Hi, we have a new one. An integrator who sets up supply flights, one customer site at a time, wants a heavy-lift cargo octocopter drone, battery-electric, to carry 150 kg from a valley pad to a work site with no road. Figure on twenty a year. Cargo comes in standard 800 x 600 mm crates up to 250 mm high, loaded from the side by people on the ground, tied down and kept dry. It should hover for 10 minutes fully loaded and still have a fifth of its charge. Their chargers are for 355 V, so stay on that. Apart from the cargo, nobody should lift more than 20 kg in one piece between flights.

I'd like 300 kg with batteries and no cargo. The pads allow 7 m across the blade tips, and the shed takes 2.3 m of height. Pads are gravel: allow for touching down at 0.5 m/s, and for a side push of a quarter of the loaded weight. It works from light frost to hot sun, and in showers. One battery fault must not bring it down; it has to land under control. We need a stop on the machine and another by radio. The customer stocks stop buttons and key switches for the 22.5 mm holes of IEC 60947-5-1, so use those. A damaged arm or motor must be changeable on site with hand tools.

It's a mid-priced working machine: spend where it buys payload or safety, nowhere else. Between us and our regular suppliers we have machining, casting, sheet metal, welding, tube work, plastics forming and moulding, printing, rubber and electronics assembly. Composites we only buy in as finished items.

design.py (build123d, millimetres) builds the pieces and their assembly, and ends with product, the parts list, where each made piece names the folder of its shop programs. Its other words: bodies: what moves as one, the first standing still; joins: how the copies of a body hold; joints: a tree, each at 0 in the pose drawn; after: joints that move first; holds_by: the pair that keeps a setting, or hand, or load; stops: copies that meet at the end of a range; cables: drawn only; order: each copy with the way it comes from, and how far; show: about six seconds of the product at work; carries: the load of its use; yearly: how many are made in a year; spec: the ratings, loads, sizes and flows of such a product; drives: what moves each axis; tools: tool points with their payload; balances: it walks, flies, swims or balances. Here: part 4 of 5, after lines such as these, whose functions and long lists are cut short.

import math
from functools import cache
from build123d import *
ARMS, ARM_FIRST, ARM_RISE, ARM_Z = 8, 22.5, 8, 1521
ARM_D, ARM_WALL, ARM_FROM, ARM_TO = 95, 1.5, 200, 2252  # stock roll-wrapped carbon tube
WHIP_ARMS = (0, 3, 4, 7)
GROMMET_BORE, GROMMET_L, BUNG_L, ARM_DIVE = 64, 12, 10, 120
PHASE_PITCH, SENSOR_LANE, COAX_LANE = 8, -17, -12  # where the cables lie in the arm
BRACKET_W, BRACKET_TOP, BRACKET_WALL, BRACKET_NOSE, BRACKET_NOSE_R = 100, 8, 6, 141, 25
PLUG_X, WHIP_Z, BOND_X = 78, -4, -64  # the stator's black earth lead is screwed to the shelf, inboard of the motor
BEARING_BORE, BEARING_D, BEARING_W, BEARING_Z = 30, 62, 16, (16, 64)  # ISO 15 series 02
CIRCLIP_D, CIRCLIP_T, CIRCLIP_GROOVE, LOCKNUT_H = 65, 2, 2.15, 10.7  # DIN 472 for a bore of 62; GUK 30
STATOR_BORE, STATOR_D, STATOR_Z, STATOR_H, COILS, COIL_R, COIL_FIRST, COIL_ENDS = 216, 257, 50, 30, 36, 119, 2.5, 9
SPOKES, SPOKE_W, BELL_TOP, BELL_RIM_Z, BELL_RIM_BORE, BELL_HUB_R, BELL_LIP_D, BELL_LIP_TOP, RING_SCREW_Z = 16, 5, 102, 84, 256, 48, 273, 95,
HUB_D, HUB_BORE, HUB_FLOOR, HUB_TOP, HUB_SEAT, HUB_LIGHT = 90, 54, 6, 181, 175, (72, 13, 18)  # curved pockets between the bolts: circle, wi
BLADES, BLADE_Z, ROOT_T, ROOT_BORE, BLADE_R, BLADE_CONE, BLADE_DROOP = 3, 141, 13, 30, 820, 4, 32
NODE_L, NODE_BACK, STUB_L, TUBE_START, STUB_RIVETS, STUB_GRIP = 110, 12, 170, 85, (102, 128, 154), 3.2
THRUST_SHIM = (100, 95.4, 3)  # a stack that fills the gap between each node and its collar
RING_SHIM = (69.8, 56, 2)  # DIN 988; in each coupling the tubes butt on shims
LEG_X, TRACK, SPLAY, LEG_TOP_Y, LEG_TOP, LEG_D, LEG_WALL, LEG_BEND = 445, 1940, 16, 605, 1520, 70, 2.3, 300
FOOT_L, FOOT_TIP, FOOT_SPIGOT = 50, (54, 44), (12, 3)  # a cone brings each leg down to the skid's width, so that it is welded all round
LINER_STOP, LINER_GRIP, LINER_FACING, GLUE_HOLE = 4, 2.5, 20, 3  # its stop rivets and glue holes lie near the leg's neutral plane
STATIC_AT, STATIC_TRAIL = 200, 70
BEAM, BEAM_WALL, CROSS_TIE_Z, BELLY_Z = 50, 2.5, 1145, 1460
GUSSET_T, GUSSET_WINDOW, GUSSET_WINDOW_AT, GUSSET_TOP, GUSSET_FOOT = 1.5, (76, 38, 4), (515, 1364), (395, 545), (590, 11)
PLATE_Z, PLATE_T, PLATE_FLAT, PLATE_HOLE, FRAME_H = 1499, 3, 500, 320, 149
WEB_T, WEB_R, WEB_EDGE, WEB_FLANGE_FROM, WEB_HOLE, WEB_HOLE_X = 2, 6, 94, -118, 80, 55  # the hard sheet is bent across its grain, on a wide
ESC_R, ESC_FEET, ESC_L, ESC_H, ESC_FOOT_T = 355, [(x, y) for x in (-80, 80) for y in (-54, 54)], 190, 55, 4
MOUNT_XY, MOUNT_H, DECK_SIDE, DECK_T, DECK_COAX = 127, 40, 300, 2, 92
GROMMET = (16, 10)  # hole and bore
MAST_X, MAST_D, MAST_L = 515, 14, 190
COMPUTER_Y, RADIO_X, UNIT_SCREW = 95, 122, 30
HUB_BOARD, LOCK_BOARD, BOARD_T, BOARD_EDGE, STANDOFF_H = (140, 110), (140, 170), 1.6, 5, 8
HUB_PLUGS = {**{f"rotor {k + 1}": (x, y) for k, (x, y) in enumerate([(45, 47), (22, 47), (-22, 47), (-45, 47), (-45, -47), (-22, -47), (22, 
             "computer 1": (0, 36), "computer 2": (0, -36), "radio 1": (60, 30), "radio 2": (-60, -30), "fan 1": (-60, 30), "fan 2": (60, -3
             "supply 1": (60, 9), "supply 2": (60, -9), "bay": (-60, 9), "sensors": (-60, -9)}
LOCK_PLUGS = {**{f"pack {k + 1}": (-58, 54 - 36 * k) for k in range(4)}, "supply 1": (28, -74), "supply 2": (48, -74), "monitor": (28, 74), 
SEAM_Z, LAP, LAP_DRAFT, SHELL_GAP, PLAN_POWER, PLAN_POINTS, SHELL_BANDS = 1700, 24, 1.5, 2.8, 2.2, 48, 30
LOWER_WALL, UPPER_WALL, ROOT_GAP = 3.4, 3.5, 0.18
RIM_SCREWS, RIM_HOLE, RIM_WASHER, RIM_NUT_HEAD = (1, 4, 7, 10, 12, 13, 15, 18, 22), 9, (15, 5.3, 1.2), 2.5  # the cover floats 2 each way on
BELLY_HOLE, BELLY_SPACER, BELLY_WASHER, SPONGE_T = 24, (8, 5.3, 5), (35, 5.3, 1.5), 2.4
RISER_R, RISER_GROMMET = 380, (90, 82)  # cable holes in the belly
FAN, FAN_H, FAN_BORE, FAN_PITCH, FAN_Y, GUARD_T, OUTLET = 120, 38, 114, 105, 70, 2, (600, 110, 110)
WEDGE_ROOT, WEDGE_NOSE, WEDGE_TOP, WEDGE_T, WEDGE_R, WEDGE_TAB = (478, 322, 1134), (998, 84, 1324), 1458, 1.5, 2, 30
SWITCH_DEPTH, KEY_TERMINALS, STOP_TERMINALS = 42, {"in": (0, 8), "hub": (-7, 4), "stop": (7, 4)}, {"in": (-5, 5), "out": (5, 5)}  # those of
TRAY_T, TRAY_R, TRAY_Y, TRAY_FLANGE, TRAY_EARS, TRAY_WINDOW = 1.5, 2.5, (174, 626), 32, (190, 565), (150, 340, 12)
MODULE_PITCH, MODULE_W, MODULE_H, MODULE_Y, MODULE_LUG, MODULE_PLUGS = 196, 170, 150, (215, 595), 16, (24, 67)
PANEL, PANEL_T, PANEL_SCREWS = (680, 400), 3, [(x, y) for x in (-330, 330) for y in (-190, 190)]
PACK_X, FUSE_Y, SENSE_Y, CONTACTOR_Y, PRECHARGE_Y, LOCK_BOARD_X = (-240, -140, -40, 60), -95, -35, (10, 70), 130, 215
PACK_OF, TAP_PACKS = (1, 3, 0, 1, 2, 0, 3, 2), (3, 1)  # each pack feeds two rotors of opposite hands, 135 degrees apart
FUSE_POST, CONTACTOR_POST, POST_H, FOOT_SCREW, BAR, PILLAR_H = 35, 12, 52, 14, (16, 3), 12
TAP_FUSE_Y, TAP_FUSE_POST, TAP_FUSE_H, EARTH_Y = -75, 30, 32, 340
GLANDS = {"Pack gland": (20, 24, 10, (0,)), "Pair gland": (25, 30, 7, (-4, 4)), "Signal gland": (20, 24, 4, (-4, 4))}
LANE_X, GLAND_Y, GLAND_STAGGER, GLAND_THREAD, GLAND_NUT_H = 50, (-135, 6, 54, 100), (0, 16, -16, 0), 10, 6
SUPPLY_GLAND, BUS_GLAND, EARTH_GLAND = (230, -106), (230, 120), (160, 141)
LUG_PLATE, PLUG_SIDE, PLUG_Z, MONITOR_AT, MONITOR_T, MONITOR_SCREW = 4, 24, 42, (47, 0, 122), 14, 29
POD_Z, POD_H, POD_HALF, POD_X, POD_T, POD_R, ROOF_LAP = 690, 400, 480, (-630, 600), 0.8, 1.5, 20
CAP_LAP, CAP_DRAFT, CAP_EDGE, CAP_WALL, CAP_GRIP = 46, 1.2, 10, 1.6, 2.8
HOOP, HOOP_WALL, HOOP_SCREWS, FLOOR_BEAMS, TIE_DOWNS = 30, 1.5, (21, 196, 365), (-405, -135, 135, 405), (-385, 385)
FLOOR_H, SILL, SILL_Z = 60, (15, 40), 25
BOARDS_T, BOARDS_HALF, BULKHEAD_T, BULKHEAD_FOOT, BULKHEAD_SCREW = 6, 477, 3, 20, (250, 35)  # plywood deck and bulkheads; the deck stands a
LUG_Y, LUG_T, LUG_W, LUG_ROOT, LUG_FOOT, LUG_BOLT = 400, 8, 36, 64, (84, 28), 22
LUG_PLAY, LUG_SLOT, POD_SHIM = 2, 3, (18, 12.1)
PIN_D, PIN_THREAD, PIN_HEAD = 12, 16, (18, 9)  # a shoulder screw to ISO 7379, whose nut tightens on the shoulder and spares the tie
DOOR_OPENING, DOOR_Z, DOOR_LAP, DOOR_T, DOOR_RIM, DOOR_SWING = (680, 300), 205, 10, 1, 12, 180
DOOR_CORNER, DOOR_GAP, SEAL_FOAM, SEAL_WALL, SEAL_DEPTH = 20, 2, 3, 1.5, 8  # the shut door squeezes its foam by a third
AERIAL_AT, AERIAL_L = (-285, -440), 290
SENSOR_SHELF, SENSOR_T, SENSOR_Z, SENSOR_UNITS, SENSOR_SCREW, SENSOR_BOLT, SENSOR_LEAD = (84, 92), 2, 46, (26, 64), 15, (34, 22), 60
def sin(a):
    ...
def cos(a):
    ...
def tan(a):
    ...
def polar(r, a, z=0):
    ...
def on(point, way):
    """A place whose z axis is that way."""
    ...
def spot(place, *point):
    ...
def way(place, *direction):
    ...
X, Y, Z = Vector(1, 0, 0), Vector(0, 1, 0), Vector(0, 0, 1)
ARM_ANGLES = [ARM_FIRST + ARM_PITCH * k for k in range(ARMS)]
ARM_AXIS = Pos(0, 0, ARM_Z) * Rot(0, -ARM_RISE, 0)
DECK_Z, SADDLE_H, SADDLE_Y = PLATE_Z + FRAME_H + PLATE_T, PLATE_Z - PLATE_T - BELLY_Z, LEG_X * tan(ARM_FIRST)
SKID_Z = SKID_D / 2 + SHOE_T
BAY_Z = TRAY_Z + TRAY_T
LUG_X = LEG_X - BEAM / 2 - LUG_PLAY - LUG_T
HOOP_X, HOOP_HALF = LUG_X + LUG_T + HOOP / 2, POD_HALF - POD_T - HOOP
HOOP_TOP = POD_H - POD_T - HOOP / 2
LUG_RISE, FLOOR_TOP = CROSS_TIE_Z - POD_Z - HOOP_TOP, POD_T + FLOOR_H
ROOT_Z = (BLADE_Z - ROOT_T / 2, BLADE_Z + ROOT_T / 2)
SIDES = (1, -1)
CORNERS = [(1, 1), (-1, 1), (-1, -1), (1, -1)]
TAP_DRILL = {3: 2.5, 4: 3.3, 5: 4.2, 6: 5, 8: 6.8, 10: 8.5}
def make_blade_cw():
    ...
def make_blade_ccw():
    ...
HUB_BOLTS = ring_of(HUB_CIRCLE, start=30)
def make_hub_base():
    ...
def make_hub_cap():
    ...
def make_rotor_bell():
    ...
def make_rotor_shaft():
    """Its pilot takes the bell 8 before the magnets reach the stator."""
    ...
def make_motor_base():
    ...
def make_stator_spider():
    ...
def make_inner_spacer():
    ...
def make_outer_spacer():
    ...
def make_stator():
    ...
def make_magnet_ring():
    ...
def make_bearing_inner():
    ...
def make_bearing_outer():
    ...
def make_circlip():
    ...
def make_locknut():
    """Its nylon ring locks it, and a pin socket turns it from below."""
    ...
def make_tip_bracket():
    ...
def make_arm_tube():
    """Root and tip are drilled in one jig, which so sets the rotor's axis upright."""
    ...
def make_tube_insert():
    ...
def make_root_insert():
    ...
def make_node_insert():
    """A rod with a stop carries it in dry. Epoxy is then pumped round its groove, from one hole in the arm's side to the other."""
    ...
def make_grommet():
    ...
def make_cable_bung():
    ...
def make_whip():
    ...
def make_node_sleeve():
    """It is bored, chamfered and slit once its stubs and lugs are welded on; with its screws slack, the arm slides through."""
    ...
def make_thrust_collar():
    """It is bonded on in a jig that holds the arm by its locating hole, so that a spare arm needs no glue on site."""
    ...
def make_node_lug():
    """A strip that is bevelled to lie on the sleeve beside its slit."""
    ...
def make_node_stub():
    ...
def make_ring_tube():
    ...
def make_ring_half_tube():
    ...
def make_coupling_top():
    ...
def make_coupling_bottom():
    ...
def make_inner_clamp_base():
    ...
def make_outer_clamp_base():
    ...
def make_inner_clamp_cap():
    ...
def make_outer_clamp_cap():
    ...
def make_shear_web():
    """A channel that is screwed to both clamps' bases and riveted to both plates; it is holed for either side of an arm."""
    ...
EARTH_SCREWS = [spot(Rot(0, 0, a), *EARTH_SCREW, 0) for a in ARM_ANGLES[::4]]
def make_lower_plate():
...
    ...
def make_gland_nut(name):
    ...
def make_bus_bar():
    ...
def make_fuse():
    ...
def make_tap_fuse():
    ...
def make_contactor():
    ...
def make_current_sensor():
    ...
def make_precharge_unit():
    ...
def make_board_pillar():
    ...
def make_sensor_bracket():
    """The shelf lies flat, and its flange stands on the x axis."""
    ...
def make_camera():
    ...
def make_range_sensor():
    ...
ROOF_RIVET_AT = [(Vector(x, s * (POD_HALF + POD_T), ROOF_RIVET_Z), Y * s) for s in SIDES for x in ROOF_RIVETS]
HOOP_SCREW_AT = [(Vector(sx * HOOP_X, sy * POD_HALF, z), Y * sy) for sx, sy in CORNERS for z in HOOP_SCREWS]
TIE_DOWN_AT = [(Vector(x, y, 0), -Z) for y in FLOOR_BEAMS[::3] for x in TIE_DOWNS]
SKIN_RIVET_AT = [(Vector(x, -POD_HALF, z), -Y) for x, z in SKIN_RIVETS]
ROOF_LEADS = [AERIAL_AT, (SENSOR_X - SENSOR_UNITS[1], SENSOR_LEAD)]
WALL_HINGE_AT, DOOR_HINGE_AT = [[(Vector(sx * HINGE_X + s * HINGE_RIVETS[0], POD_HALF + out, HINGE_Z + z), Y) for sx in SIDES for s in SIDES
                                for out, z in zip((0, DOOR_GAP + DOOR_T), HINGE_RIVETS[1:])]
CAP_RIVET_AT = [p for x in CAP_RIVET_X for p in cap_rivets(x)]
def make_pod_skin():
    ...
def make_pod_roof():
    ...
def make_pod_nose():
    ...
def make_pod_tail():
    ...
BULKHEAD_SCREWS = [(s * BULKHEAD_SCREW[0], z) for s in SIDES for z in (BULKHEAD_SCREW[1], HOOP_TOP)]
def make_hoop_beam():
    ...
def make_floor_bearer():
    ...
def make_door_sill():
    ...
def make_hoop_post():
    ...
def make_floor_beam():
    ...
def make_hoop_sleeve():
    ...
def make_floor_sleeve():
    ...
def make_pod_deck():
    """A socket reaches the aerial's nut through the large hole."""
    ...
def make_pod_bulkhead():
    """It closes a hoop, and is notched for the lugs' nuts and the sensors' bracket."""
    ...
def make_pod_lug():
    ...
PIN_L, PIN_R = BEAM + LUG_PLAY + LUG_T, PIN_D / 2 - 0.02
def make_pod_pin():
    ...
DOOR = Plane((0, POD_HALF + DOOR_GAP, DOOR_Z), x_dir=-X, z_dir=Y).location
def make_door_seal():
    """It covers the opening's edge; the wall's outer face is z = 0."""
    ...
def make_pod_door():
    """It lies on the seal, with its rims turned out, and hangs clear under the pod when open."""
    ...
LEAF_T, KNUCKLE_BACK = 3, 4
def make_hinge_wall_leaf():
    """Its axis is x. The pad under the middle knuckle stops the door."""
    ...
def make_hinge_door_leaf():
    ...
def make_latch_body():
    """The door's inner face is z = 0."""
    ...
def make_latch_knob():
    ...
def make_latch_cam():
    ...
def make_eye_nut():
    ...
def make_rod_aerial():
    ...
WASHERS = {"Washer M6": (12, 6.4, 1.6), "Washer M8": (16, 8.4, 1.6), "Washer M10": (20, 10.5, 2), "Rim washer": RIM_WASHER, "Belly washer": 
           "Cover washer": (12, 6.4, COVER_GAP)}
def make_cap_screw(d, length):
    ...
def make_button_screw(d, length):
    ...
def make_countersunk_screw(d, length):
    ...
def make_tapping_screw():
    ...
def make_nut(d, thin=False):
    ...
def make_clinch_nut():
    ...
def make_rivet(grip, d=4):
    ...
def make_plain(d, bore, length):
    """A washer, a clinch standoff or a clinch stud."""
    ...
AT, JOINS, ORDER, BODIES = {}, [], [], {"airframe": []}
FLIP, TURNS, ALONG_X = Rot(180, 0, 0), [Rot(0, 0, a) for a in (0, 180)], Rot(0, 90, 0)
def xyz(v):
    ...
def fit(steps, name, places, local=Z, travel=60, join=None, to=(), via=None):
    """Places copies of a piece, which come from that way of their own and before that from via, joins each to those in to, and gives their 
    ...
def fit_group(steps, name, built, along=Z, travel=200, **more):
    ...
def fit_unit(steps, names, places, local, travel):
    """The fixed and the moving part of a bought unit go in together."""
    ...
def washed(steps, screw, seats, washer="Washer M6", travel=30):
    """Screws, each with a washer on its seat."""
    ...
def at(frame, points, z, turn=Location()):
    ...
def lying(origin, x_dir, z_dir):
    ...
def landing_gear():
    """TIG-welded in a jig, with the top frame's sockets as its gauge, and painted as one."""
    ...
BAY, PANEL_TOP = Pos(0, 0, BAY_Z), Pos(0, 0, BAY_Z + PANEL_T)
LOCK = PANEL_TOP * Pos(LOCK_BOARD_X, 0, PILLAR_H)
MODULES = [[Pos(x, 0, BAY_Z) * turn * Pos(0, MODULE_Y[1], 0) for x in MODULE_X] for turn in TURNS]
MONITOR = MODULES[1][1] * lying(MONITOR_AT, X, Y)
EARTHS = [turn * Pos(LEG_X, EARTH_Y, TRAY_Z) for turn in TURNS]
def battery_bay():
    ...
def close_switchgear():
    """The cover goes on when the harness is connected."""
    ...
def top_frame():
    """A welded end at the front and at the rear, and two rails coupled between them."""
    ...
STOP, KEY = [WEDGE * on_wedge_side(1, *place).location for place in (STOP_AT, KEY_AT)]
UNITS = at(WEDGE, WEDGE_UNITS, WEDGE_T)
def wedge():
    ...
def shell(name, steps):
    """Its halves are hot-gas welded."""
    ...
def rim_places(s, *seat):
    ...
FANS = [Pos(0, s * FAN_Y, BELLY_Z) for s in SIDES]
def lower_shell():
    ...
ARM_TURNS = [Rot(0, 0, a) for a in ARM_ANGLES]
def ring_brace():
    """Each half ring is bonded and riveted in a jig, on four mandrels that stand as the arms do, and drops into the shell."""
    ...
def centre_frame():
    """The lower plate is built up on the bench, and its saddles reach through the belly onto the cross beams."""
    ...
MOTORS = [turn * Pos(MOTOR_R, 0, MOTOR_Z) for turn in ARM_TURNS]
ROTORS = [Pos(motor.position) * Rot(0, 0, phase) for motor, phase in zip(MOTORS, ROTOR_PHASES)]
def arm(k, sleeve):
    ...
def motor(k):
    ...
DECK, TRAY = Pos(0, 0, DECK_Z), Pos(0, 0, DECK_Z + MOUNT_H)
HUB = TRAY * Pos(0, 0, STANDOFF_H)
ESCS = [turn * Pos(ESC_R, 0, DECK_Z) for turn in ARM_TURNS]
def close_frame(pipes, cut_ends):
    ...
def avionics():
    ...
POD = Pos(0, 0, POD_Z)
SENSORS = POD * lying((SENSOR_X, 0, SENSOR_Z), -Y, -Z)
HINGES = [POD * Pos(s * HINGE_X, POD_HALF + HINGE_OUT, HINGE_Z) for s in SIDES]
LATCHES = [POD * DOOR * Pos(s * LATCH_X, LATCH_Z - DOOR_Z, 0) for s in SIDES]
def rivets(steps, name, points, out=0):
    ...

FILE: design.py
def pod_frame(steps):
    low, beams = FLOOR_TOP - FLOOR_H / 2, []
    for k, sx in enumerate((-1, 1)):
        hoop = steps if sx < 0 else []
        post = fit(hoop, "Hoop post", POD * Pos(sx * HOOP_X, HOOP_HALF + HOOP / 2, 0))
        beams.append([fit(hoop, name, POD * lying((sx * HOOP_X, 0, z), X * sx, Y * sx), Z * -sx, join="weld", to=post)[0]
                      for name, z in (("Floor bearer", low), ("Hoop beam", HOOP_TOP))])
        post += fit(hoop, "Hoop post", POD * Pos(sx * HOOP_X, -HOOP_HALF - HOOP / 2, 0) * TURNS[1], Y, join="weld", to=beams[k])
        fit(hoop, "Hoop sleeve", [POD * on((sx * HOOP_X, sy * LUG_Y + s * LUG_BOLT, HOOP_TOP), X) for sy in SIDES for s in SIDES], join="weld", to=beams[k][1:])
        if sx < 0:
            floor, posts = fit(steps, "Floor beam", [POD * lying((0, y, low), Z, X) for y in FLOOR_BEAMS], join="weld", to=beams[0][:1]), post
    fit_group(steps, "front hoop", hoop, X, 60)
    JOINS.extend([beam, beams[1][0], "weld"] for beam in floor)
    for y, beam in zip(FLOOR_BEAMS[::3], floor[::3]):
        fit(steps, "Floor sleeve", at(POD, [(x, y) for x in TIE_DOWNS], low), travel=70, join="weld", to=[beam])
    sill = fit(steps, "Door sill", POD * lying((0, POD_HALF - POD_T - SILL[0] / 2, SILL_Z), Y, X), X, join="weld", to=[posts[0], post[0]])
    fit(steps, "Pod deck", POD * Pos(0, 0, FLOOR_TOP), travel=400, join="glue", to=floor)
    for sx, uprights, cross in zip((-1, 1), (posts, post), beams):
        wall = POD * lying((sx * (HOOP_X + HOOP / 2), 0, 0), Y * sx, X * sx)
        fit(steps, "Pod bulkhead", wall, join="glue", to=uprights + cross)
        fit(steps, "Tapping screw", at(wall, BULKHEAD_SCREWS, BULKHEAD_T), travel=20)
    return posts + post + sill + floor


def pod_sensors(pod):
    steps = []
    fit(steps, "Sensor bracket", SENSORS)
    for name, y in zip(("Camera", "Range sensor"), SENSOR_UNITS):
        fit(steps, name, SENSORS * Pos(0, y, SENSOR_T))
    fit(steps, "Screw M4x8", at(SENSORS, [(s * SENSOR_SCREW, y) for s in SIDES for y in SENSOR_UNITS], 0, FLIP), travel=20)
    fit_group(pod, "sensors", steps, -X)
    fit(pod, "Tapping screw", [SENSORS * on((s * SENSOR_BOLT[0], -TRAY_R, SENSOR_BOLT[1]), Y) for s in SIDES], travel=20)


def pod_door(pod):
    steps = []
    BODIES["door"] = fit(steps, "Pod door", POD * DOOR)
    for k, (hinge, latch) in enumerate(zip(HINGES, LATCHES)):
        BODIES["door"] += fit_unit(steps, ("Hinge wall leaf", "Hinge door leaf"), hinge, Y, 30)[1:]
        body, knob = fit_unit(steps, ("Latch body", "Latch knob"), latch, Z, 30)
        BODIES["door"] += [body, *fit(steps, "Panel nut", latch * FLIP, travel=30)]
        BODIES[f"latch {k + 1}"] = [knob]
    BODIES["door"] += rivets(steps, "Door rivet", DOOR_HINGE_AT, LEAF_T)
    fit_group(pod, "door", steps, Y, 80)
    for k, latch in enumerate(LATCHES):
        BODIES[f"latch {k + 1}"] += fit(pod, "Latch cam", latch, -Z, 30) + fit(pod, "Button screw M5x8", latch * Pos(0, 0, -15) * FLIP, travel=20)
    rivets(pod, "Hinge rivet", WALL_HINGE_AT, LEAF_T)


def cargo_pod():
    steps, lugs = [], [POD * lying((sx * LUG_X, sy * LUG_Y, HOOP_TOP), Y * sx, X * sx) for sx, sy in CORNERS]
    frame, feet = pod_frame(steps), [lug * Pos(s * LUG_BOLT, 0, 0) for lug in lugs for s in SIDES]
    fit(steps, "Pod lug", lugs, -Z)
    washed(steps, "Bolt M6x50", [foot * FLIP for foot in feet], travel=60)
    fit(steps, "Lock nut M6", [foot * Pos(0, 0, LUG_T + HOOP) for foot in feet], travel=14)
    pod_sensors(steps)
    skin = fit(steps, "Pod skin", POD, -Z, 420, "glue", frame)
    seal = fit([], "Door seal", POD * DOOR * Pos(0, 0, -DOOR_GAP), join="clamp", to=skin)
    steps.append({"put": seal, "in_place": "wound"})  # cut from the roll and pushed on round the edge
    fit(steps, "Tapping screw", [POD * on(p, n) for p, n in HOOP_SCREW_AT], travel=20)
    rivets(steps, "Skin rivet", SKIN_RIVET_AT)
    washed(steps, "Bolt M6x75", [POD * on(p, n) for p, n in TIE_DOWN_AT], travel=90)
    fit(steps, "Eye nut", at(POD, [p for p, _ in TIE_DOWN_AT], FLOOR_TOP + BOARDS_T), travel=30)
    fit(steps, "Rod aerial", POD * Pos(*AERIAL_AT) * FLIP, travel=30)
    fit(steps, "Thin nut M10", POD * Pos(*AERIAL_AT, POD_T), travel=30)
    pod_door(steps)
    fit(steps, "Pod nose", POD, X, 80)
    fit(steps, "Pod tail", POD, -X, 80)
    roof = fit(steps, "Pod roof", POD, travel=120)
    fit(steps, "Roof grommet", at(POD, ROOF_LEADS, POD_H - POD_T), travel=20, join="snap", to=roof)
    rivets(steps, "Roof rivet", ROOF_RIVET_AT)
    rivets(steps, "Cap rivet", CAP_RIVET_AT)
    fit_group(ORDER, "pod", steps, path=[[0, 0, -120], [2000, 0, 0]])
    for sx, sy in CORNERS:
        pin = on((sx * (LEG_X + BEAM / 2), sy * LUG_Y, CROSS_TIE_Z), X * sx)
        fit(ORDER, "Pod shim", Pos(spot(pin, 0, 0, -BEAM)) * lying((0, 0, 0), Y * sy, X * -sx), X, 60, via=Z * -40)
        fit(ORDER, "Pod pin", pin, travel=90)
        for name, back in (("Washer M10", 0), ("Lock nut M10", WASHERS["Washer M10"][2])):
            fit(ORDER, name, pin * Pos(0, 0, -PIN_L - back) * FLIP, travel=20, via=Vector(0, sy * 60, -40))


def finish_off():
    fit(ORDER, "Battery module", MODULES[0] + MODULES[1], Y, 500)
    washed(ORDER, "Screw M6x16", [module * Pos(0, MODULE_LUG, LUG_PLATE) for module in MODULES[0] + MODULES[1]], travel=170)
    fit(ORDER, "Battery monitor", MONITOR)
    fit(ORDER, "Screw M4x20", at(MONITOR, [(s * MONITOR_SCREW, 0) for s in SIDES], MONITOR_T), travel=30)
    steps = []
    shell("Upper shell", steps)
    fit_group(ORDER, "upper shell", steps, travel=400)
    washed(ORDER, "Button screw M5x16", [place for s in SIDES for place in rim_places(s, SHELL_GAP + UPPER_WALL, RIM_WASHER[0])], "Rim washer", 20)
    for k, rotor in enumerate(ROTORS):
        moving = BODIES[f"rotor {k + 1}"]
        moving += fit(ORDER, "Hub base", rotor * Pos(0, 0, BELL_TOP))
        for j in range(BLADES):
            moving += fit(ORDER, ("Blade cw", "Blade ccw")[k % 2], rotor * Rot(0, 0, 360 * j / BLADES) * Pos(0, 0, BLADE_Z))
        moving += fit(ORDER, "Hub cap", rotor * Pos(0, 0, ROOT_Z[1])) + fit(ORDER, "Hub bolt", at(rotor, HUB_BOLTS, HUB_SEAT), travel=110)


landing_gear()
battery_bay()
top_frame()
wedge()
lower_shell()
centre_frame()
SLEEVES, CUT_ENDS = ring_brace()
close_frame([arm(k, SLEEVES[k])[0] for k in range(ARMS)], CUT_ENDS)
for number in range(ARMS):
    motor(number)
avionics()
close_switchgear()
cargo_pod()
finish_off()

# ---- Cables. Their plugs, lugs and ties are not drawn
CABLES = []
RED, BLACK, GREEN, GREY = "#c0281e rubber", "black rubber", "#4f8a2a rubber", "#a9aaa6 rubber"
# The levels at which cables cross, and where they rise past the panel's ends
UNDER_PANEL, IN_WEDGE, OVER_MODULES, UNDER_BELLY, OVER_TRAY = 1112, 1280, BAY_Z + MODULE_H + 10, 1364, DECK_Z + MOUNT_H + 50
MONITOR_RISE, ROTOR_RISE, SIGNAL_RISE, PACK_RISE, EARTH_RISE = 350, 365, 380, (392, 405), 415
PACKS = [MODULES[0][:2], MODULES[1][1::-1], MODULES[1][:1:-1], MODULES[0][2:]]  # neighbours in a row; the first has the pack's minus


def cable(d, finish, *corners):
    """Straight runs from corner to corner, with bends of three and a half diameters."""
    ways = [(b - a).normalized() for a, b in zip(corners, corners[1:])]
    points = [(corners[0], ways[0])]
    for corner, a, b in zip(corners[1:], ways, ways[1:]):
        lead = 3.5 * d * tan(a.get_angle(b) / 2)
        points += [(corner - a * lead, a), (corner + b * lead, b)]
    CABLES.append({"d": d, "finish": finish, "through": [["airframe", xyz(p), xyz(along)] for p, along in [*points, (corners[-1], ways[-1])]]})


def level(point, z):
    return Vector(point.X, point.Y, z)


def rise(point, z):
    return [point, level(point, z)]


def drop(z, point):
    return [level(point, z), point]


def run(frame, *points):
    return [spot(frame, *p) for p in points]


def hub_plug(name):
    return spot(HUB, *HUB_PLUGS[name], BOARD_T)


def lock_plug(name):
    return spot(LOCK, *LOCK_PLUGS[name], BOARD_T)


def post(pack, which, *offset):
    return spot(PANEL_TOP * Pos(PACK_X[pack], PACK_POSTS[which], POST_H), *offset)


def way_out(inside, gland, lane, x, z):
    """From a point under the cover to a gland, down through it, along under the panel, and up past the panel's end."""
    under = Vector(gland[0], gland[1] + lane, UNDER_PANEL)
    return [inside, *drop(inside.Z, under), *rise(Vector(x, under.Y, UNDER_PANEL), z)]


def riser(angle, lane):
    return rise(polar(RISER_R + 12 * lane, angle, UNDER_BELLY), OVER_TRAY + 10 + 5 * (lane < 0))


def arm_harness(k):
    turn, axis, seat, coils = ARM_TURNS[k], ARM_TURNS[k] * ARM_AXIS, MOTORS[k], STATOR_Z - COIL_ENDS

    def along_arm(y):
        return run(turn, (ESC_R - ESC_L / 2, y, DECK_Z + 20), (ARM_DIVE * cos(ARM_RISE), y, DECK_Z + 20)) + run(axis, (ARM_DIVE, y, 0), (ARM_TO + 75, y, 0))

    for phase in (-1, 0, 1):
        cable(7, RED, *along_arm(PHASE_PITCH * phase), *run(seat, *[polar(COIL_R, COIL_FIRST + (3 + phase) * 360 / COILS, z) for z in (-70, coils)]))
    cable(5, BLACK, *along_arm(SENSOR_LANE), *run(seat, (PLUG_X, -54, -50), (PLUG_X, -54, 12), (PLUG_X, -15, 12)))
    cable(4, BLACK, *run(seat, (PLUG_X + 13, COIL_R * sin(COIL_FIRST), 12), *[polar(COIL_R, COIL_FIRST, z) for z in (12, coils)]))
    cable(4, BLACK, *run(seat, *[polar(COIL_R, COIL_FIRST + 180, z) for z in (coils, 28)], (BOND_X - 3, 0, 2.5)))
    cable(4, BLACK, *rise(hub_plug(f"rotor {k + 1}"), OVER_TRAY), *drop(OVER_TRAY, spot(ESCS[k], 12 - ESC_L / 2, 0, ESC_H)))
    side, pack = SIDES[k % 2], PACK_OF[k]
    end, lane = SIDES[pack < 2], GLANDS["Pair gland"][3][k == PACK_OF.index(pack)]
    for pole, finish in ((1, RED), (2, BLACK)):
        boss, foot = run(ESCS[k], *[(20 * pole - 16, side * y, 29) for y in (55, 125)])
        z = UNDER_BELLY + 8 * (2 * (k % 4) + 3 - pole)
        out = way_out(post(pack, pole, 5, lane, 3.5), POST_GLANDS[pack][pole], lane, end * ROTOR_RISE, z)
        cable(7, finish, *out, out[-1] - X * end * 60, *drop(z, foot), boss)
    if k in WHIP_ARMS:
        port = spot(TRAY, polar(DECK_COAX, ARM_ANGLES[k], 12))
        cable(3, BLACK, Vector(math.copysign(RADIO_X - 22, port.X), port.Y, port.Z), port,
              *run(axis, (DECK_COAX / cos(ARM_RISE) + COAX_LANE * tan(ARM_RISE), 0, COAX_LANE), (ARM_TO + 75, 0, COAX_LANE)),
              *run(seat, (BRACKET_NOSE + 7, 0, -50), (BRACKET_NOSE + 7, 0, WHIP_Z - 4)))


def pack_harness(k):
    def lead(module, plug, z):
        return run(module, (MODULE_PLUGS[plug], PLUG_SIDE, PLUG_Z), (MODULE_PLUGS[plug], PLUG_SIDE + 40, PLUG_Z),
                   (MODULE_PLUGS[plug], PLUG_SIDE + 40, z - BAY_Z))

    (first, second), column = PACKS[k], PANEL_TOP * Pos(PACK_X[k], 0, 0)
    for which, finish, module, plug, z in ((0, RED, second, 1, OVER_MODULES + 22), (3, BLACK, first, 0, OVER_MODULES + 10)):
        out = way_out(post(k, which, 5, 0, 5), POST_GLANDS[k][which], 0, SIDES[k < 2] * PACK_RISE[(k in (1, 2)) == plug], z)
        cable(10, finish, *out, out[-1] + way(module, 0, 170 + 90 * plug, 0), *lead(module, plug, z)[::-1])
    cable(10, BLACK, *lead(first, 1, BAY_Z + 120), *lead(second, 0, BAY_Z + 120)[::-1])
    plug, lane, row = lock_plug(f"pack {k + 1}"), 128 - 6 * k, PRECHARGE_Y + 12 - 7 * k
    cable(4, BLACK, *rise(plug, BAY_Z + PANEL_T + 66), *run(PANEL_TOP, (lane, plug.Y, 66), (lane, row, 66), (PACK_X[k], row, 66), (PACK_X[k], row, 32)))
    coils = [[(x, y, 60), (x, y, POST_H - 6)] for x, y in ((-14, CONTACTOR_Y[1]), (-19, CONTACTOR_Y[0]))]
    for ends in (*coils, [(-27, SENSE_Y, 60), (-16, SENSE_Y, 60)]):
        cable(3, BLACK, *run(column, *[(ends[0][0], PRECHARGE_Y - 14, z) for z in (32, 60)], *ends))
    for finish, y, z in ((BLACK, PACK_POSTS[2], 29), (RED, PACK_POSTS[1], 22), (RED, BAR_Y[1], 14)):
        cable(3, finish, *run(column, (-28, PRECHARGE_Y, z), (-42, PRECHARGE_Y, z), (-42, y, POST_H - 3), (-7, y, POST_H - 3)))
    if k:
        cable(4, GREEN, *run(column, (-28, EARTH_GLAND[1], 20), (PACK_X[k - 1] - PACK_X[k] + 28, EARTH_GLAND[1], 20)))


def board_lead(plug, gland, lane, x, z):
    """From a plug of the interlock board, out through one lane of a signal gland."""
    return [lock_plug(plug), *way_out(level(lock_plug(plug), BAY_Z + 50), gland, GLANDS["Signal gland"][3][lane], x, z)]


def monitor_harness():
    ports = [[run(module, (x, 0, 115), (x, 22, 115)) for module in row for x in (-62, -12)[::s]] for row, s in zip(MODULES, SIDES)]
    for row in ports:
        for out, into in zip(row[1::2], row[2::2]):
            cable(4, BLACK, *out, *into[::-1])
    cable(4, BLACK, ports[0][0][0], *rise(ports[0][0][1], OVER_MODULES), *drop(OVER_MODULES, ports[1][0][1]), ports[1][0][0])
    cable(4, BLACK, *run(MONITOR, (-17, 0, 14), (-17, 0, 34), (-84, 0, 34), (-84, 0, 0)))
    cable(4, BLACK, *board_lead("monitor", BUS_GLAND, 0, MONITOR_RISE, OVER_MODULES), *drop(OVER_MODULES, spot(MONITOR, 0, -22, 7)))


def supply_harness(k):
    """One of the two 24 V channels: from its pack by converter, buffer battery and key to the hub, and on by stop button and radio stop to the coils."""
    s, pack, z = SIDES[k], TAP_PACKS[k], IN_WEDGE + 10 * k
    unit, battery, receiver = [UNITS[n] * Pos(0, 0, 10) for n in (k, 2, 3 + k)]
    fuse = PANEL_TOP * Pos(*TAP_FUSES[k], TAP_FUSE_H)

    def out(x, height):
        return [spot(unit, x, s * 31, 0), *rise(spot(unit, x, s * 60, 0), height)]

    def behind(switch, terminal, reach):
        return run(switch, *[(terminal[0], s * terminal[1], -SWITCH_DEPTH - back) for back in (0, reach)])

    tap = post(pack, 1, 7, 0, -3)
    cable(4, RED, tap, tap + X * 19, tap + Vector(19, -40, 0), *drop(tap.Z, spot(fuse, 0, TAP_FUSE_POST, 0)))
    for finish, start, lane, x in ((RED, spot(fuse, 0, -TAP_FUSE_POST, 0), -4, -40), (BLACK, post(pack, 2, 0, 0, 6), 4, -28)):
        lead = way_out(level(start, BAY_Z + PANEL_T + 73), TAP_GLANDS[k], lane, SIGNAL_RISE, z + lane / 2)
        cable(4, finish, start, *lead, lead[-1] + X * 80, *out(x, lead[-1].Z)[::-1])
    cable(5, BLACK, spot(unit, 0, -s * 31, 0), spot(battery, 0, s * 35, 0))
    cable(5, BLACK, *run(battery, (54, -s * 8, 20), (80, -s * 8, 20)), *behind(KEY, KEY_TERMINALS["in"], 70 - 20 * k)[::-1])
    terminal, corner = behind(KEY, KEY_TERMINALS["hub"], 22 + 14 * k)
    cable(5, BLACK, terminal, *rise(corner, UNDER_BELLY), *riser(45 * s, 1), *drop(OVER_TRAY + 10, hub_plug(f"supply {k + 1}")))
    cable(4, BLACK, *behind(KEY, KEY_TERMINALS["stop"], 22), *behind(STOP, STOP_TERMINALS["in"], 22)[::-1])
    terminal, corner = behind(STOP, STOP_TERMINALS["out"], 60 - 20 * k)
    cable(4, BLACK, terminal, corner, *drop(corner.Z, spot(receiver, -84, s * 22, 0)), spot(receiver, -54, s * 22, 0))
    lead = board_lead(f"supply {k + 1}", SUPPLY_GLAND, 1 - k, SIGNAL_RISE, IN_WEDGE + 40)
    cable(4, BLACK, *lead, lead[-1] + X * 80, *drop(lead[-1].Z, spot(receiver, -20, 0, 18)))


def signal_harness():
    for k, s in enumerate(SIDES):
        cable(4, BLACK, *rise(hub_plug(f"computer {k + 1}"), OVER_TRAY - 18), spot(TRAY, 0, s * (COMPUTER_Y - 19), 32))
        cable(4, BLACK, *rise(hub_plug(f"radio {k + 1}"), OVER_TRAY - 8), *drop(OVER_TRAY - 8, spot(TRAY, s * RADIO_X, s * 20, DECK_T + 20)))
        cable(4, BLACK, spot(DECK, s * (MAST_X - 38), 0, MAST_L + 5), *rise(spot(DECK, s * (MAST_X - 70), 0, MAST_L + 5), OVER_TRAY + 20),
              *drop(OVER_TRAY + 20, spot(TRAY, s * 36, s * COMPUTER_Y, DECK_T + 16)))
        side, corner = run(FANS[k], *[(-s * x, s * 25, FAN_H / 2) for x in (FAN / 2, FAN / 2 + 20)])
        cable(4, BLACK, side, *rise(corner, OVER_TRAY - 8), *drop(OVER_TRAY - 8, hub_plug(f"fan {k + 1}")))
    cable(4, BLACK, *board_lead("link", BUS_GLAND, 1, SIGNAL_RISE, UNDER_BELLY), *riser(45, -2), *drop(OVER_TRAY + 15, hub_plug("bay")))
    cable(4, BLACK, *run(SENSORS, (24, SENSOR_UNITS[1], 13), (42, SENSOR_UNITS[1], 13), (42, SENSOR_UNITS[0], 13), (22, SENSOR_UNITS[0], 13)))
    cable(5, BLACK, spot(SENSORS, -24, SENSOR_UNITS[1], 13), *rise(spot(SENSORS, -SENSOR_LEAD, SENSOR_UNITS[1], 13), UNDER_BELLY), *riser(135, 2),
          *drop(OVER_TRAY + 10, hub_plug("sensors")))
    cable(3, BLACK, *run(POD, (*AERIAL_AT, 12), (*AERIAL_AT, POD_H + 13)), *rise(Vector(-SIGNAL_RISE, -100, POD_Z + POD_H + 13), UNDER_BELLY), *riser(225, 1),
          *drop(OVER_TRAY + 10, spot(TRAY, -RADIO_X, 20, DECK_T + 20)))


def earth_leads():
    """Each tray's stud is bonded to the centre frame, and has its own lead to the insulation monitors."""
    low, high = UNDER_BELLY + 30, DECK_Z + 80
    for s, turn, stud, screw in zip(SIDES, TURNS, EARTHS, EARTH_SCREWS):
        cable(4, GREEN, *rise(spot(stud, 0, 0, 12), low), *rise(spot(turn, polar(RISER_R + 27, 45, low)), high), *drop(high, level(screw, DECK_Z + 4)))
        lead = way_out(spot(PANEL_TOP, PACK_X[-1] + 28, EARTH_GLAND[1] - 4 * s, 24), EARTH_GLAND, -4 * s, s * EARTH_RISE, BAY_Z + 40)
        cable(4, GREEN, *lead, *drop(BAY_Z + 40, spot(stud, 0, -22, TRAY_T + 3)), spot(stud, 0, -3.5, TRAY_T + 3))


def static_lead():
    """It is taped down the near front leg, and trails on the ground."""
    leg, clear = Pos(LEG_X, -TRACK / 2, SKID_Z) * Rot(-SPLAY, 0, 0), LEG_D / 2 + 3
    cable(6, GREY, *run(leg, (0, -clear, STATIC_AT), (0, -clear, FOOT_L / 2)), Vector(LEG_X - 10, -TRACK / 2 - 45, 3), Vector(LEG_X - STATIC_TRAIL, -TRACK / 2 - 70, 3))


for number in range(ARMS):
    arm_harness(number)
for number in range(len(PACK_X)):
    pack_harness(number)
for number in range(len(TAP_PACKS)):
    supply_harness(number)
monitor_harness()
signal_harness()
earth_leads()
static_lead()

if __name__ == "__main__":
    assembly = Compound(children=[
        *[place * make_leg() for place in AT["Leg"]],  # Leg
        *[place * make_side_tie() for place in AT["Side tie"]],  # Side tie
        *[place * make_leg_sleeve() for place in AT["Leg sleeve"]],  # Leg sleeve
        *[place * make_leg_liner() for place in AT["Leg liner"]],  # Leg liner

        *[place * make_leg_foot() for place in AT["Leg foot"]],  # Leg foot
        *[place * make_rivet(LINER_GRIP) for place in AT["Liner rivet"]],  # Liner rivet
        *[place * make_skid() for place in AT["Skid"]],  # Skid
        *[place * make_strut() for place in AT["Strut"]],  # Strut
        *[place * make_cross_tie() for place in AT["Cross tie"]],  # Cross tie
        *[place * make_beam_sleeve() for place in AT["Beam sleeve"]],  # Beam sleeve
        *[place * make_tray_bearer() for place in AT["Tray bearer"]],  # Tray bearer
        *[place * make_rivet_nut(5) for place in AT["Flush rivet nut M5"]],  # Flush rivet nut M5
        *[place * make_skid_cap() for place in AT["Skid cap"]],  # Skid cap
        *[place * make_wear_shoe() for place in AT["Wear shoe"]],  # Wear shoe
        *[place * make_tapping_screw() for place in AT["Tapping screw"]],  # Tapping screw
        *[place * make_battery_tray() for place in AT["Battery tray"]],  # Battery tray
        *[place * make_clinch_nut() for place in AT["Clinch nut M6"]],  # Clinch nut M6
        *[place * make_battery_guide() for place in AT["Battery guide"]],  # Battery guide
        *[place * make_cap_screw(4, 8) for place in AT["Screw M4x8"]],  # Screw M4x8
        *[place * make_cap_screw(6, 8) for place in AT["Screw M6x8"]],  # Screw M6x8
        *[place * make_button_screw(5, 10) for place in AT["Button screw M5x10"]],  # Button screw M5x10
        *[place * make_switchgear_panel() for place in AT["Switchgear panel"]],  # Switchgear panel
        *[place * make_gland("Pack gland") for place in AT["Pack gland"]],  # Pack gland
        *[place * make_gland("Pair gland") for place in AT["Pair gland"]],  # Pair gland
        *[place * make_gland("Signal gland") for place in AT["Signal gland"]],  # Signal gland
        *[place * make_gland_nut("Pack gland") for place in AT["Gland nut M20"]],  # Gland nut M20
        *[place * make_gland_nut("Pair gland") for place in AT["Gland nut M25"]],  # Gland nut M25
        *[place * make_fuse() for place in AT["Fuse"]],  # Fuse
        *[place * make_contactor() for place in AT["Contactor"]],  # Contactor
        *[place * make_precharge_unit() for place in AT["Precharge unit"]],  # Precharge unit
        *[place * make_tap_fuse() for place in AT["Tap fuse"]],  # Tap fuse
        *[place * make_cap_screw(4, 12) for place in AT["Screw M4x12"]],  # Screw M4x12
        *[place * make_bus_bar() for place in AT["Bus bar"]],  # Bus bar
        *[place * make_current_sensor() for place in AT["Current sensor"]],  # Current sensor
        *[place * make_cap_screw(6, 12) for place in AT["Screw M6x12"]],  # Screw M6x12
        *[place * make_board_pillar() for place in AT["Board pillar"]],  # Board pillar
        *[place * make_cap_screw(3, 10) for place in AT["Screw M3x10"]],  # Screw M3x10
        *[place * make_interlock_board() for place in AT["Interlock board"]],  # Interlock board
        *[place * make_cap_screw(3, 6) for place in AT["Screw M3x6"]],  # Screw M3x6
        *[place * make_switchgear_cover() for place in AT["Switchgear cover"]],  # Switchgear cover
        *[place * make_cover_gasket() for place in AT["Cover gasket"]],  # Cover gasket
        *[place * make_plain(*WASHERS["Cover washer"]) for place in AT["Cover washer"]],  # Cover washer
        *[place * make_plain(*WASHERS["Washer M6"]) for place in AT["Washer M6"]],  # Washer M6
        *[place * make_plain(*WASHERS["Washer M8"]) for place in AT["Washer M8"]],  # Washer M8
        *[place * make_plain(*WASHERS["Rim washer"]) for place in AT["Rim washer"]],  # Rim washer
        *[place * make_button_screw(6, 12) for place in AT["Button screw M6x12"]],  # Button screw M6x12
        *[place * make_button_screw(6, 16) for place in AT["Button screw M6x16"]],  # Button screw M6x16
        *[place * make_cross_beam() for place in AT["Cross beam"]],  # Cross beam
        *[place * make_saddle_sleeve() for place in AT["Saddle sleeve"]],  # Saddle sleeve
        *[place * make_leg_socket() for place in AT["Leg socket"]],  # Leg socket
        *[place * make_knee_gusset() for place in AT["Knee gusset"]],  # Knee gusset
        *[place * make_rivet(GUSSET_T + BEAM_WALL, 5) for place in AT["Gusset rivet"]],  # Gusset rivet
        *[place * make_front_rail_stub() for place in AT["Front rail stub"]],  # Front rail stub
        *[place * make_rear_rail_stub() for place in AT["Rear rail stub"]],  # Rear rail stub
        *[place * make_rail_coupling() for place in AT["Rail coupling"]],  # Rail coupling
        *[place * make_middle_rail() for place in AT["Middle rail"]],  # Middle rail
        *[place * make_cap_screw(6, 55) for place in AT["Screw M6x55"]],  # Screw M6x55
        *[place * make_cap_screw(10, 90) for place in AT["Socket bolt"]],  # Socket bolt
        *[place * make_nut(10) for place in AT["Lock nut M10"]],  # Lock nut M10
        *[place * make_wedge_bracket() for place in AT["Wedge bracket"]],  # Wedge bracket
        *[place * make_wedge_cleat() for place in AT["Wedge cleat"]],  # Wedge cleat
        *[place * make_rivet(2 * WEDGE_T) for place in AT["Cleat rivet"]],  # Cleat rivet
        *[place * make_plain(4, 0, 12) for place in AT["Clinch stud"]],  # Clinch stud
        *[place * make_converter() for place in AT["Converter"]],  # Converter
        *[place * make_buffer_battery() for place in AT["Buffer battery"]],  # Buffer battery
        *[place * make_stop_receiver() for place in AT["Stop receiver"]],  # Stop receiver
        *[place * make_nut(4) for place in AT["Lock nut M4"]],  # Lock nut M4
        *[place * make_stop_button() for place in AT["Stop button"]],  # Stop button
        *[place * make_key_switch() for place in AT["Key switch"]],  # Key switch
        *[place * make_panel_nut() for place in AT["Panel nut"]],  # Panel nut
        *[place * make_cap_screw(6, 60) for place in AT["Bolt M6x60"]],  # Bolt M6x60
        *[place * make_nut(6) for place in AT["Lock nut M6"]],  # Lock nut M6
        *[place * make_sensor_bracket() for place in AT["Sensor bracket"]],  # Sensor bracket
        *[place * make_camera() for place in AT["Camera"]],  # Camera
        *[place * make_range_sensor() for place in AT["Range sensor"]],  # Range sensor
        *[place * make_lower_shell_left() for place in AT["Lower shell left"]],  # Lower shell left
        *[place * make_lower_shell_right() for place in AT["Lower shell right"]],  # Lower shell right
        *[place * make_rivet_nut(5, RIM_NUT_HEAD) for place in AT["Rivet nut"]],  # Rivet nut
        *[place * make_sheet_grommet(RISER_GROMMET, LOWER_WALL) for place in AT["Belly grommet"]],  # Belly grommet
        *[place * make_fan() for place in AT["Fan"]],  # Fan
        *[place * make_fan_guard() for place in AT["Fan guard"]],  # Fan guard
        *[place * make_button_screw(4, 12) for place in AT["Button screw M4x12"]],  # Button screw M4x12
        *[place * make_sponge_grommet() for place in AT["Sponge grommet"]],  # Sponge grommet
        *[place * make_plain(*BELLY_SPACER) for place in AT["Belly spacer"]],  # Belly spacer
        *[place * make_plain(*WASHERS["Belly washer"]) for place in AT["Belly washer"]],  # Belly washer
        *[place * make_button_screw(5, 12) for place in AT["Button screw M5x12"]],  # Button screw M5x12
        *[place * make_button_screw(5, 16) for place in AT["Button screw M5x16"]],  # Button screw M5x16
        *[place * make_frame_saddle() for place in AT["Frame saddle"]],  # Frame saddle
        *[place * make_cap_screw(8, 70) for place in AT["Saddle bolt"]],  # Saddle bolt
        *[place * make_lower_plate() for place in AT["Lower plate"]],  # Lower plate
        *[place * make_shear_web() for place in AT["Shear web"]],  # Shear web
        *[place * make_rivet(PLATE_T + WEB_T, 5) for place in AT["Frame rivet"]],  # Frame rivet
        *[place * make_inner_clamp_base() for place in AT["Inner clamp base"]],  # Inner clamp base
        *[place * make_outer_clamp_base() for place in AT["Outer clamp base"]],  # Outer clamp base
        *[place * make_inner_clamp_cap() for place in AT["Inner clamp cap"]],  # Inner clamp cap
        *[place * make_outer_clamp_cap() for place in AT["Outer clamp cap"]],  # Outer clamp cap
        *[place * make_cap_screw(6, 45) for place in AT["Screw M6x45"]],  # Screw M6x45
        *[place * make_cap_screw(6, 16) for place in AT["Locating screw"]],  # Locating screw
        *[place * make_node_sleeve() for place in AT["Node sleeve"]],  # Node sleeve
        *[place * make_node_lug() for place in AT["Node lug"]],  # Node lug
        *[place * make_cap_screw(5, 35) for place in AT["Bolt M5x35"]],  # Bolt M5x35
        *[place * make_nut(5) for place in AT["Lock nut M5"]],  # Lock nut M5
        *[place * make_node_stub() for place in AT["Node stub"]],  # Node stub
        *[place * make_ring_half_tube() for place in AT["Ring half tube"]],  # Ring half tube
        *[place * make_ring_tube() for place in AT["Ring tube"]],  # Ring tube
        *[place * make_rivet(STUB_GRIP) for place in AT["Stub rivet"]],  # Stub rivet
        *[place * make_arm_tube() for place in AT["Arm tube"]],  # Arm tube
        *[place * make_node_insert() for place in AT["Node insert"]],  # Node insert
        *[place * make_thrust_collar() for place in AT["Thrust collar"]],  # Thrust collar
        *[place * make_plain(*THRUST_SHIM) for place in AT["Thrust shim"]],  # Thrust shim
        *[place * make_tube_insert() for place in AT["Tube insert"]],  # Tube insert
        *[place * make_root_insert() for place in AT["Root insert"]],  # Root insert
        *[place * make_cable_bung() for place in AT["Cable bung"]],  # Cable bung
        *[place * make_grommet() for place in AT["Grommet"]],  # Grommet
        *[place * make_tip_bracket() for place in AT["Tip bracket"]],  # Tip bracket
        *[place * make_button_screw(4, 6) for place in AT["Button screw M4x6"]],  # Button screw M4x6
        *[place * make_button_screw(5, 8) for place in AT["Button screw M5x8"]],  # Button screw M5x8
        *[place * make_upper_plate() for place in AT["Upper plate"]],  # Upper plate
        *[place * make_rivet_nut(4) for place in AT["Flush rivet nut M4"]],  # Flush rivet nut M4
        *[place * make_aerial_mast() for place in AT["Aerial mast"]],  # Aerial mast
        *[place * make_cap_screw(6, 16) for place in AT["Screw M6x16"]],  # Screw M6x16
        *[place * make_cap_screw(6, 35) for place in AT["Screw M6x35"]],  # Screw M6x35
        *[place * make_coupling_bottom() for place in AT["Coupling bottom"]],  # Coupling bottom
        *[place * make_plain(*RING_SHIM) for place in AT["Ring shim"]],  # Ring shim
        *[place * make_coupling_top() for place in AT["Coupling top"]],  # Coupling top
        *[place * make_cap_screw(5, 20) for place in AT["Screw M5x20"]],  # Screw M5x20
        *[place * make_motor_base() for place in AT["Motor base"]],  # Motor base
        *[place * make_bearing_outer() for place in AT["Upper bearing outer"]],  # Upper bearing outer
        *[place * make_bearing_inner() for place in AT["Upper bearing inner"]],  # Upper bearing inner
        *[place * make_outer_spacer() for place in AT["Outer spacer"]],  # Outer spacer
        *[place * make_inner_spacer() for place in AT["Inner spacer"]],  # Inner spacer
        *[place * make_bearing_outer() for place in AT["Lower bearing outer"]],  # Lower bearing outer
        *[place * make_bearing_inner() for place in AT["Lower bearing inner"]],  # Lower bearing inner
        *[place * make_circlip() for place in AT["Circlip"]],  # Circlip
        *[place * make_stator_spider() for place in AT["Stator spider"]],  # Stator spider
        *[place * make_cap_screw(5, 16) for place in AT["Screw M5x16"]],  # Screw M5x16
        *[place * make_stator() for place in AT["Stator"]],  # Stator
        *[place * make_rotor_shaft() for place in AT["Rotor shaft"]],  # Rotor shaft
        *[place * make_locknut() for place in AT["Shaft locknut"]],  # Shaft locknut
        *[place * make_rotor_bell() for place in AT["Rotor bell"]],  # Rotor bell
        *[place * make_magnet_ring() for place in AT["Magnet ring"]],  # Magnet ring
        *[place * make_countersunk_screw(3, 10) for place in AT["Ring screw"]],  # Ring screw
        *[place * make_countersunk_screw(5, 16) for place in AT["Bell screw"]],  # Bell screw
        *[place * make_sensor_plug() for place in AT["Sensor plug"]],  # Sensor plug
        *[place * make_cap_screw(4, 16) for place in AT["Screw M4x16"]],  # Screw M4x16
        *[place * make_cap_screw(8, 25) for place in AT["Motor bolt"]],  # Motor bolt
        *[place * make_whip() for place in AT["Whip aerial"]],  # Whip aerial
        *[place * make_motor_controller() for place in AT["Motor controller"]],  # Motor controller
        *[place * make_cap_screw(4, 14) for place in AT["Screw M4x14"]],  # Screw M4x14
        *[place * make_satellite_receiver() for place in AT["Satellite receiver"]],  # Satellite receiver
        *[place * make_rubber_mount() for place in AT["Rubber mount"]],  # Rubber mount
        *[place * make_avionics_tray() for place in AT["Avionics tray"]],  # Avionics tray
        *[place * make_sheet_grommet(GROMMET, DECK_T) for place in AT["Tray grommet"]],  # Tray grommet
        *[place * make_plain(4.2, 3, STANDOFF_H) for place in AT["Clinch standoff"]],  # Clinch standoff
        *[place * make_flight_computer() for place in AT["Flight computer"]],  # Flight computer
        *[place * make_radio() for place in AT["Radio"]],  # Radio
        *[place * make_hub_board() for place in AT["Hub board"]],  # Hub board
        *[place * make_hoop_post() for place in AT["Hoop post"]],  # Hoop post
        *[place * make_hoop_beam() for place in AT["Hoop beam"]],  # Hoop beam
        *[place * make_floor_bearer() for place in AT["Floor bearer"]],  # Floor bearer
        *[place * make_door_sill() for place in AT["Door sill"]],  # Door sill
        *[place * make_floor_beam() for place in AT["Floor beam"]],  # Floor beam
        *[place * make_hoop_sleeve() for place in AT["Hoop sleeve"]],  # Hoop sleeve
        *[place * make_floor_sleeve() for place in AT["Floor sleeve"]],  # Floor sleeve
        *[place * make_pod_deck() for place in AT["Pod deck"]],  # Pod deck
        *[place * make_pod_bulkhead() for place in AT["Pod bulkhead"]],  # Pod bulkhead
        *[place * make_pod_lug() for place in AT["Pod lug"]],  # Pod lug
        *[place * make_cap_screw(6, 50) for place in AT["Bolt M6x50"]],  # Bolt M6x50
        *[place * make_pod_skin() for place in AT["Pod skin"]],  # Pod skin
        *[place * make_door_seal() for place in AT["Door seal"]],  # Door seal
        *[place * make_rivet(POD_T) for place in AT["Skin rivet"]],  # Skin rivet
        *[place * make_cap_screw(6, 75) for place in AT["Bolt M6x75"]],  # Bolt M6x75
        *[place * make_eye_nut() for place in AT["Eye nut"]],  # Eye nut
        *[place * make_rod_aerial() for place in AT["Rod aerial"]],  # Rod aerial
        *[place * make_nut(10, thin=True) for place in AT["Thin nut M10"]],  # Thin nut M10
        *[place * make_pod_door() for place in AT["Pod door"]],  # Pod door
        *[place * make_hinge_wall_leaf() for place in AT["Hinge wall leaf"]],  # Hinge wall leaf
        *[place * make_hinge_door_leaf() for place in AT["Hinge door leaf"]],  # Hinge door leaf
        *[place * make_latch_body() for place in AT["Latch body"]],  # Latch body
        *[place * make_latch_knob() for place in AT["Latch knob"]],  # Latch knob
        *[place * make_latch_cam() for place in AT["Latch cam"]],  # Latch cam
        *[place * make_rivet(LEAF_T + DOOR_T) for place in AT["Door rivet"]],  # Door rivet
        *[place * make_rivet(LEAF_T + POD_T + HOOP_WALL) for place in AT["Hinge rivet"]],  # Hinge rivet
        *[place * make_pod_nose() for place in AT["Pod nose"]],  # Pod nose
        *[place * make_pod_tail() for place in AT["Pod tail"]],  # Pod tail
        *[place * make_pod_roof() for place in AT["Pod roof"]],  # Pod roof
        *[place * make_sheet_grommet(GROMMET, POD_T) for place in AT["Roof grommet"]],  # Roof grommet
        *[place * make_rivet(2 * POD_T) for place in AT["Roof rivet"]],  # Roof rivet
        *[place * make_rivet(CAP_GRIP) for place in AT["Cap rivet"]],  # Cap rivet
        *[place * make_pod_pin() for place in AT["Pod pin"]],  # Pod pin
        *[place * make_plain(*POD_SHIM, LUG_PLAY) for place in AT["Pod shim"]],  # Pod shim
        *[place * make_plain(*WASHERS["Washer M10"]) for place in AT["Washer M10"]],  # Washer M10
        *[place * make_battery_module() for place in AT["Battery module"]],  # Battery module
        *[place * make_battery_monitor() for place in AT["Battery monitor"]],  # Battery monitor
        *[place * make_cap_screw(4, 20) for place in AT["Screw M4x20"]],  # Screw M4x20
        *[place * make_upper_shell_left() for place in AT["Upper shell left"]],  # Upper shell left
        *[place * make_upper_shell_right() for place in AT["Upper shell right"]],  # Upper shell right
        *[place * make_hub_base() for place in AT["Hub base"]],  # Hub base
        *[place * make_blade_cw() for place in AT["Blade cw"]],  # Blade cw
        *[place * make_hub_cap() for place in AT["Hub cap"]],  # Hub cap
        *[place * make_cap_screw(8, 90) for place in AT["Hub bolt"]],  # Hub bolt
        *[place * make_blade_ccw() for place in AT["Blade ccw"]],  # Blade ccw
    ])


def made(material, finish, *names):
    return {name: {"folder": name.lower().replace(" ", "_"), "material": material, "finish": finish} for name in names}


def bought(name, finish, grams, material="aluminium 6061-T6", threads=()):
    return {"bought": name, "finish": finish, "material": material, "grams": grams, **({"threads": list(threads)} if threads else {})}


def thread(d, start, end, male=False, pitch=None):
    return {"male": male, "d": d, "pitch": pitch or round(d - TAP_DRILL[d], 2) + 0.05 * (d == 8), "from": xyz(start), "to": xyz(end)}


def tapped(holes):
    return [thread(h["d"], h["at"], h["at"] + h["along"] * h["depth"]) for h in holes]


# Machine screws without a lock nut have a locking patch on their threads.
STANDARD = {
    **{name: "ISO7380 " + name.split()[-1] for name in AT if name.startswith("Button screw")},
    **{name: "ISO4762 " + name.split()[-1] for name in AT if name.startswith(("Screw", "Bolt"))},
    **{name: "ISO10511 " + name.split()[-1] for name in AT if name.startswith("Lock nut")},
    **{name: "ISO7089 " + name.split()[-1] for name in AT if name.startswith("Washer")},
    "Socket bolt": "ISO4762 M10x90", "Saddle bolt": "ISO4762 M8x70", "Motor bolt": "ISO4762 M8x25", "Locating screw": "ISO4762 M6x16",
    "Ring screw": "ISO10642 M3x10", "Bell screw": "ISO10642 M5x16", "Tapping screw": "TAPPING 4.2x9.5", "Thin nut M10": "ISO4035 M10",
    "Clinch nut M6": "CLINCH M6", "Clinch stud": "STUD M4x12", "Clinch standoff": f"STANDOFF M3x{STANDOFF_H}",
    "Door rivet": f"RIVET 4x{LEAF_T + DOOR_T:g}", "Hinge rivet": f"RIVET 4x{LEAF_T + POD_T + HOOP_WALL:g}", "Roof rivet": f"RIVET 4x{2 * POD_T:g}",
    "Cap rivet": f"RIVET 4x{CAP_GRIP:g}", "Skin rivet": f"RIVET 4x{POD_T:g}", "Cleat rivet": f"RIVET 4x{2 * WEDGE_T:g}", "Frame rivet": f"RIVET 5x{PLATE_T + WEB_T:g}",
    "Gusset rivet": f"RIVET 5x{GUSSET_T + BEAM_WALL:g}",
}
PAINT, GLOSS, BRIGHT, STEEL, STAINLESS = "#121417 paint", "#1a1b1e paint", "aluminium", "steel", "stainless steel 304"
HINGE, LATCH = "stainless torque hinge 60 wide, 2.5 N m, 180 degrees", "quarter-turn latch M22 with wing knob and detent"
BEARING = "angular contact ball bearing 7206-2RS 30 x 62 x 16, matched for light preload back to back"

product = {
    "name": "Heavy-lift cargo octocopter",
    "yearly": 20,
    "pieces": {
        **made("aluminium 6061-T6", PAINT, "Leg", "Leg foot", "Skid", "Strut", "Side tie", "Cross tie", "Beam sleeve", "Skid cap", "Cross beam", "Leg socket",
               "Front rail stub", "Rear rail stub", "Middle rail", "Leg sleeve", "Tray bearer", "Wedge cleat"),
        **made("aluminium 6061-T6", GLOSS, "Ring tube", "Ring half tube", "Node sleeve", "Node stub", "Node lug", "Thrust collar"),
        **made("aluminium 6061-T6", BRIGHT, "Rail coupling", "Coupling top", "Coupling bottom", "Tip bracket", "Tube insert", "Frame saddle", "Aerial mast",
               "Inner clamp base", "Outer clamp base", "Inner clamp cap", "Outer clamp cap", "Root insert", "Outer spacer", "Inner spacer", "Hoop beam",
               "Hoop post", "Floor beam", "Floor bearer", "Door sill", "Hoop sleeve", "Floor sleeve", "Leg liner", "Saddle sleeve", "Node insert"),
        **made("aluminium 6061-T6", "black anodised", "Battery guide", "Avionics tray", "Pod lug", "Shear web"),
        **made("aluminium 6061-T6", "#0f4a48 anodised", "Motor base", "Stator spider"),
        **made("aluminium 7075-T6", "black anodised", "Hub base", "Hub cap", "Rotor bell", "Lower plate", "Upper plate"),
        **made("aluminium 5052-H32", PAINT, "Wedge bracket", "Knee gusset", "Battery tray", "Sensor bracket", "Pod skin", "Pod roof", "Pod door"),
        **made("alloy steel 42CrMo4", "blackened steel", "Rotor shaft"),
        **made(STAINLESS, PAINT, "Wear shoe"),
        **made("copper", "tin", "Bus bar"),
        **made("plywood", "birch", "Pod deck", "Pod bulkhead"),
        **made("foam", BLACK, "Cover gasket"),
        **made("PP", "#17181c plastic", "Lower shell left", "Lower shell right", "Upper shell left", "Upper shell right"),
        **made("ASA", "#121417 plastic", "Pod nose", "Pod tail"),
        **made("PC V0", "clear", "Switchgear cover"),
        **made("phenolic laminate", "#5a3a22 plastic", "Switchgear panel"),
        **made("FR4", "green", "Hub board", "Interlock board"),
        **{name: {"bought": size, **({"finish": "stainless steel"} if name.startswith("Button") else {})} for name, size in STANDARD.items()},
        "Hub bolt": {"bought": "ISO4762 M8x90", "finish": "zinc steel"},
        **{name: {"bought": f"RIVET 4x{grip:g}", "finish": "black paint"} for name, grip in (("Stub rivet", STUB_GRIP), ("Liner rivet", LINER_GRIP))},
        "Cover washer": bought("spacer washer 12 x 6.4 x 2", STEEL, 1.3, STAINLESS),
        "Rim washer": bought("large washer ISO 7093 M5", "black paint", 1.5, STAINLESS),
        "Belly washer": bought("mudguard washer 5.3 x 35 x 1.5", "stainless steel", 11, STAINLESS),
        "Belly spacer": bought("spacer sleeve 8 x 5.3 x 5", "stainless steel", 1, STAINLESS),
        "Sponge grommet": bought("flanged EPDM sponge grommet for a hole of 24, bore 8", BLACK, 1, "foam"),
        "Ring shim": bought("shim rings DIN 988 56 x 70, stacked to suit", "stainless steel", 22, STAINLESS),
        "Pod shim": bought("shim rings DIN 988 12 x 18, stacked to suit", "stainless steel", 2, STAINLESS),
        "Thrust shim": bought("shim rings 95.4 x 100, cut to order, 0.2 to 1 thick, stacked to suit", "stainless steel", 17, STAINLESS),
        "Pod pin": bought("shoulder screw ISO 7379 12 x 60, M10", "stainless steel", 78, STAINLESS, [thread(10, Z * -PIN_L, Z * -(PIN_L + PIN_THREAD), True)]),
        # The shop laminates no carbon: like any maker of twenty aircraft a year, it takes tubes and blades from the firms that sell them.
        "Arm tube": bought("roll-wrapped carbon-epoxy tube 95 x 92 with glass outer and inner ply, ground to h9, cut and drilled", GLOSS, 1400, "carbon-epoxy"),
        **{f"Blade {hand}": bought(f"carbon-epoxy propeller blade for a rotor of 1640, {hand}, 2500 rpm, in balanced sets", "#232326 plastic", 380, "carbon-epoxy")
           for hand in ("cw", "ccw")},
        "Stator": bought("frameless outrunner motor stator 257 x 30, 36 slots, 355 V 12.5 kW, 75 N m steady, with Hall sensors and thermistor", "copper", 2430, "copper"),
        "Magnet ring": bought("frameless outrunner motor rotor ring 275, 40 magnets 30 high", BRIGHT, 1585, "mild steel S235"),
        **{f"{where} bearing {ring}": bought(BEARING, STEEL, grams, "bearing steel 100Cr6") for where in ("Upper", "Lower") for ring, grams in (("outer", 135), ("inner", 65))},
        "Circlip": bought("circlip DIN 472 62 x 2", "blackened steel", 11, "spring steel"),
        "Shaft locknut": bought("bearing locknut with nylon ring GUK 30, M30 x 1.5", STEEL, 50, "steel C45",
                                [thread(BEARING_BORE, (0, 0, 0), Z * LOCKNUT_H, pitch=1.5)]),
        "Grommet": bought("open rubber grommet for a bore of 84", RED, 25, "rubber EPDM"),
        "Cable bung": bought("split foam cable bung for a bore of 84, pierced to grip its cables", BLACK, 12, "rubber EPDM"),
        **{name: bought(f"rubber grommet for a hole of {size[0]} in {sheet} mm sheet", BLACK, grams, "rubber EPDM") for name, size, sheet, grams in
           (("Tray grommet", GROMMET, DECK_T, 1), ("Roof grommet", GROMMET, POD_T, 1), ("Belly grommet", RISER_GROMMET, LOWER_WALL, 11))},
        **{name: bought(f"cable gland M{d} x 1.5, IP68, with a seal for {len(lanes)} x {bore} mm", "black plastic", d - 11, "PA6 V0",
                        [thread(d, (0, 0, 0), -Z * GLAND_THREAD, True, 1.5)]) for name, (d, _, bore, lanes) in GLANDS.items()},
        **{f"Gland nut M{d}": bought(f"gland nut M{d} x 1.5", "black plastic", 2, "PA6 V0", [thread(d, (0, 0, 0), Z * GLAND_NUT_H, pitch=1.5)])
           for d, *_ in GLANDS.values()},
        "Fan": bought("axial fan 120 x 38, 24 V 18 W, 300 m3/h, IP68", "black plastic", 260, "PBT-GF30 V0", tapped(FAN_TAPS)),
        "Fan guard": bought("wire finger guard for a fan of 120", "black paint", 30, "mild steel S235"),
        "Door seal": bought("edge trim with soft foam lip, clip-on, for 0.8 mm sheet", BLACK, 70, "rubber EPDM"),
        "Sensor plug": bought("sealed 8-way plug and socket", "white plastic", 20, "PA6-GF30", tapped(PLUG_TAPS)),
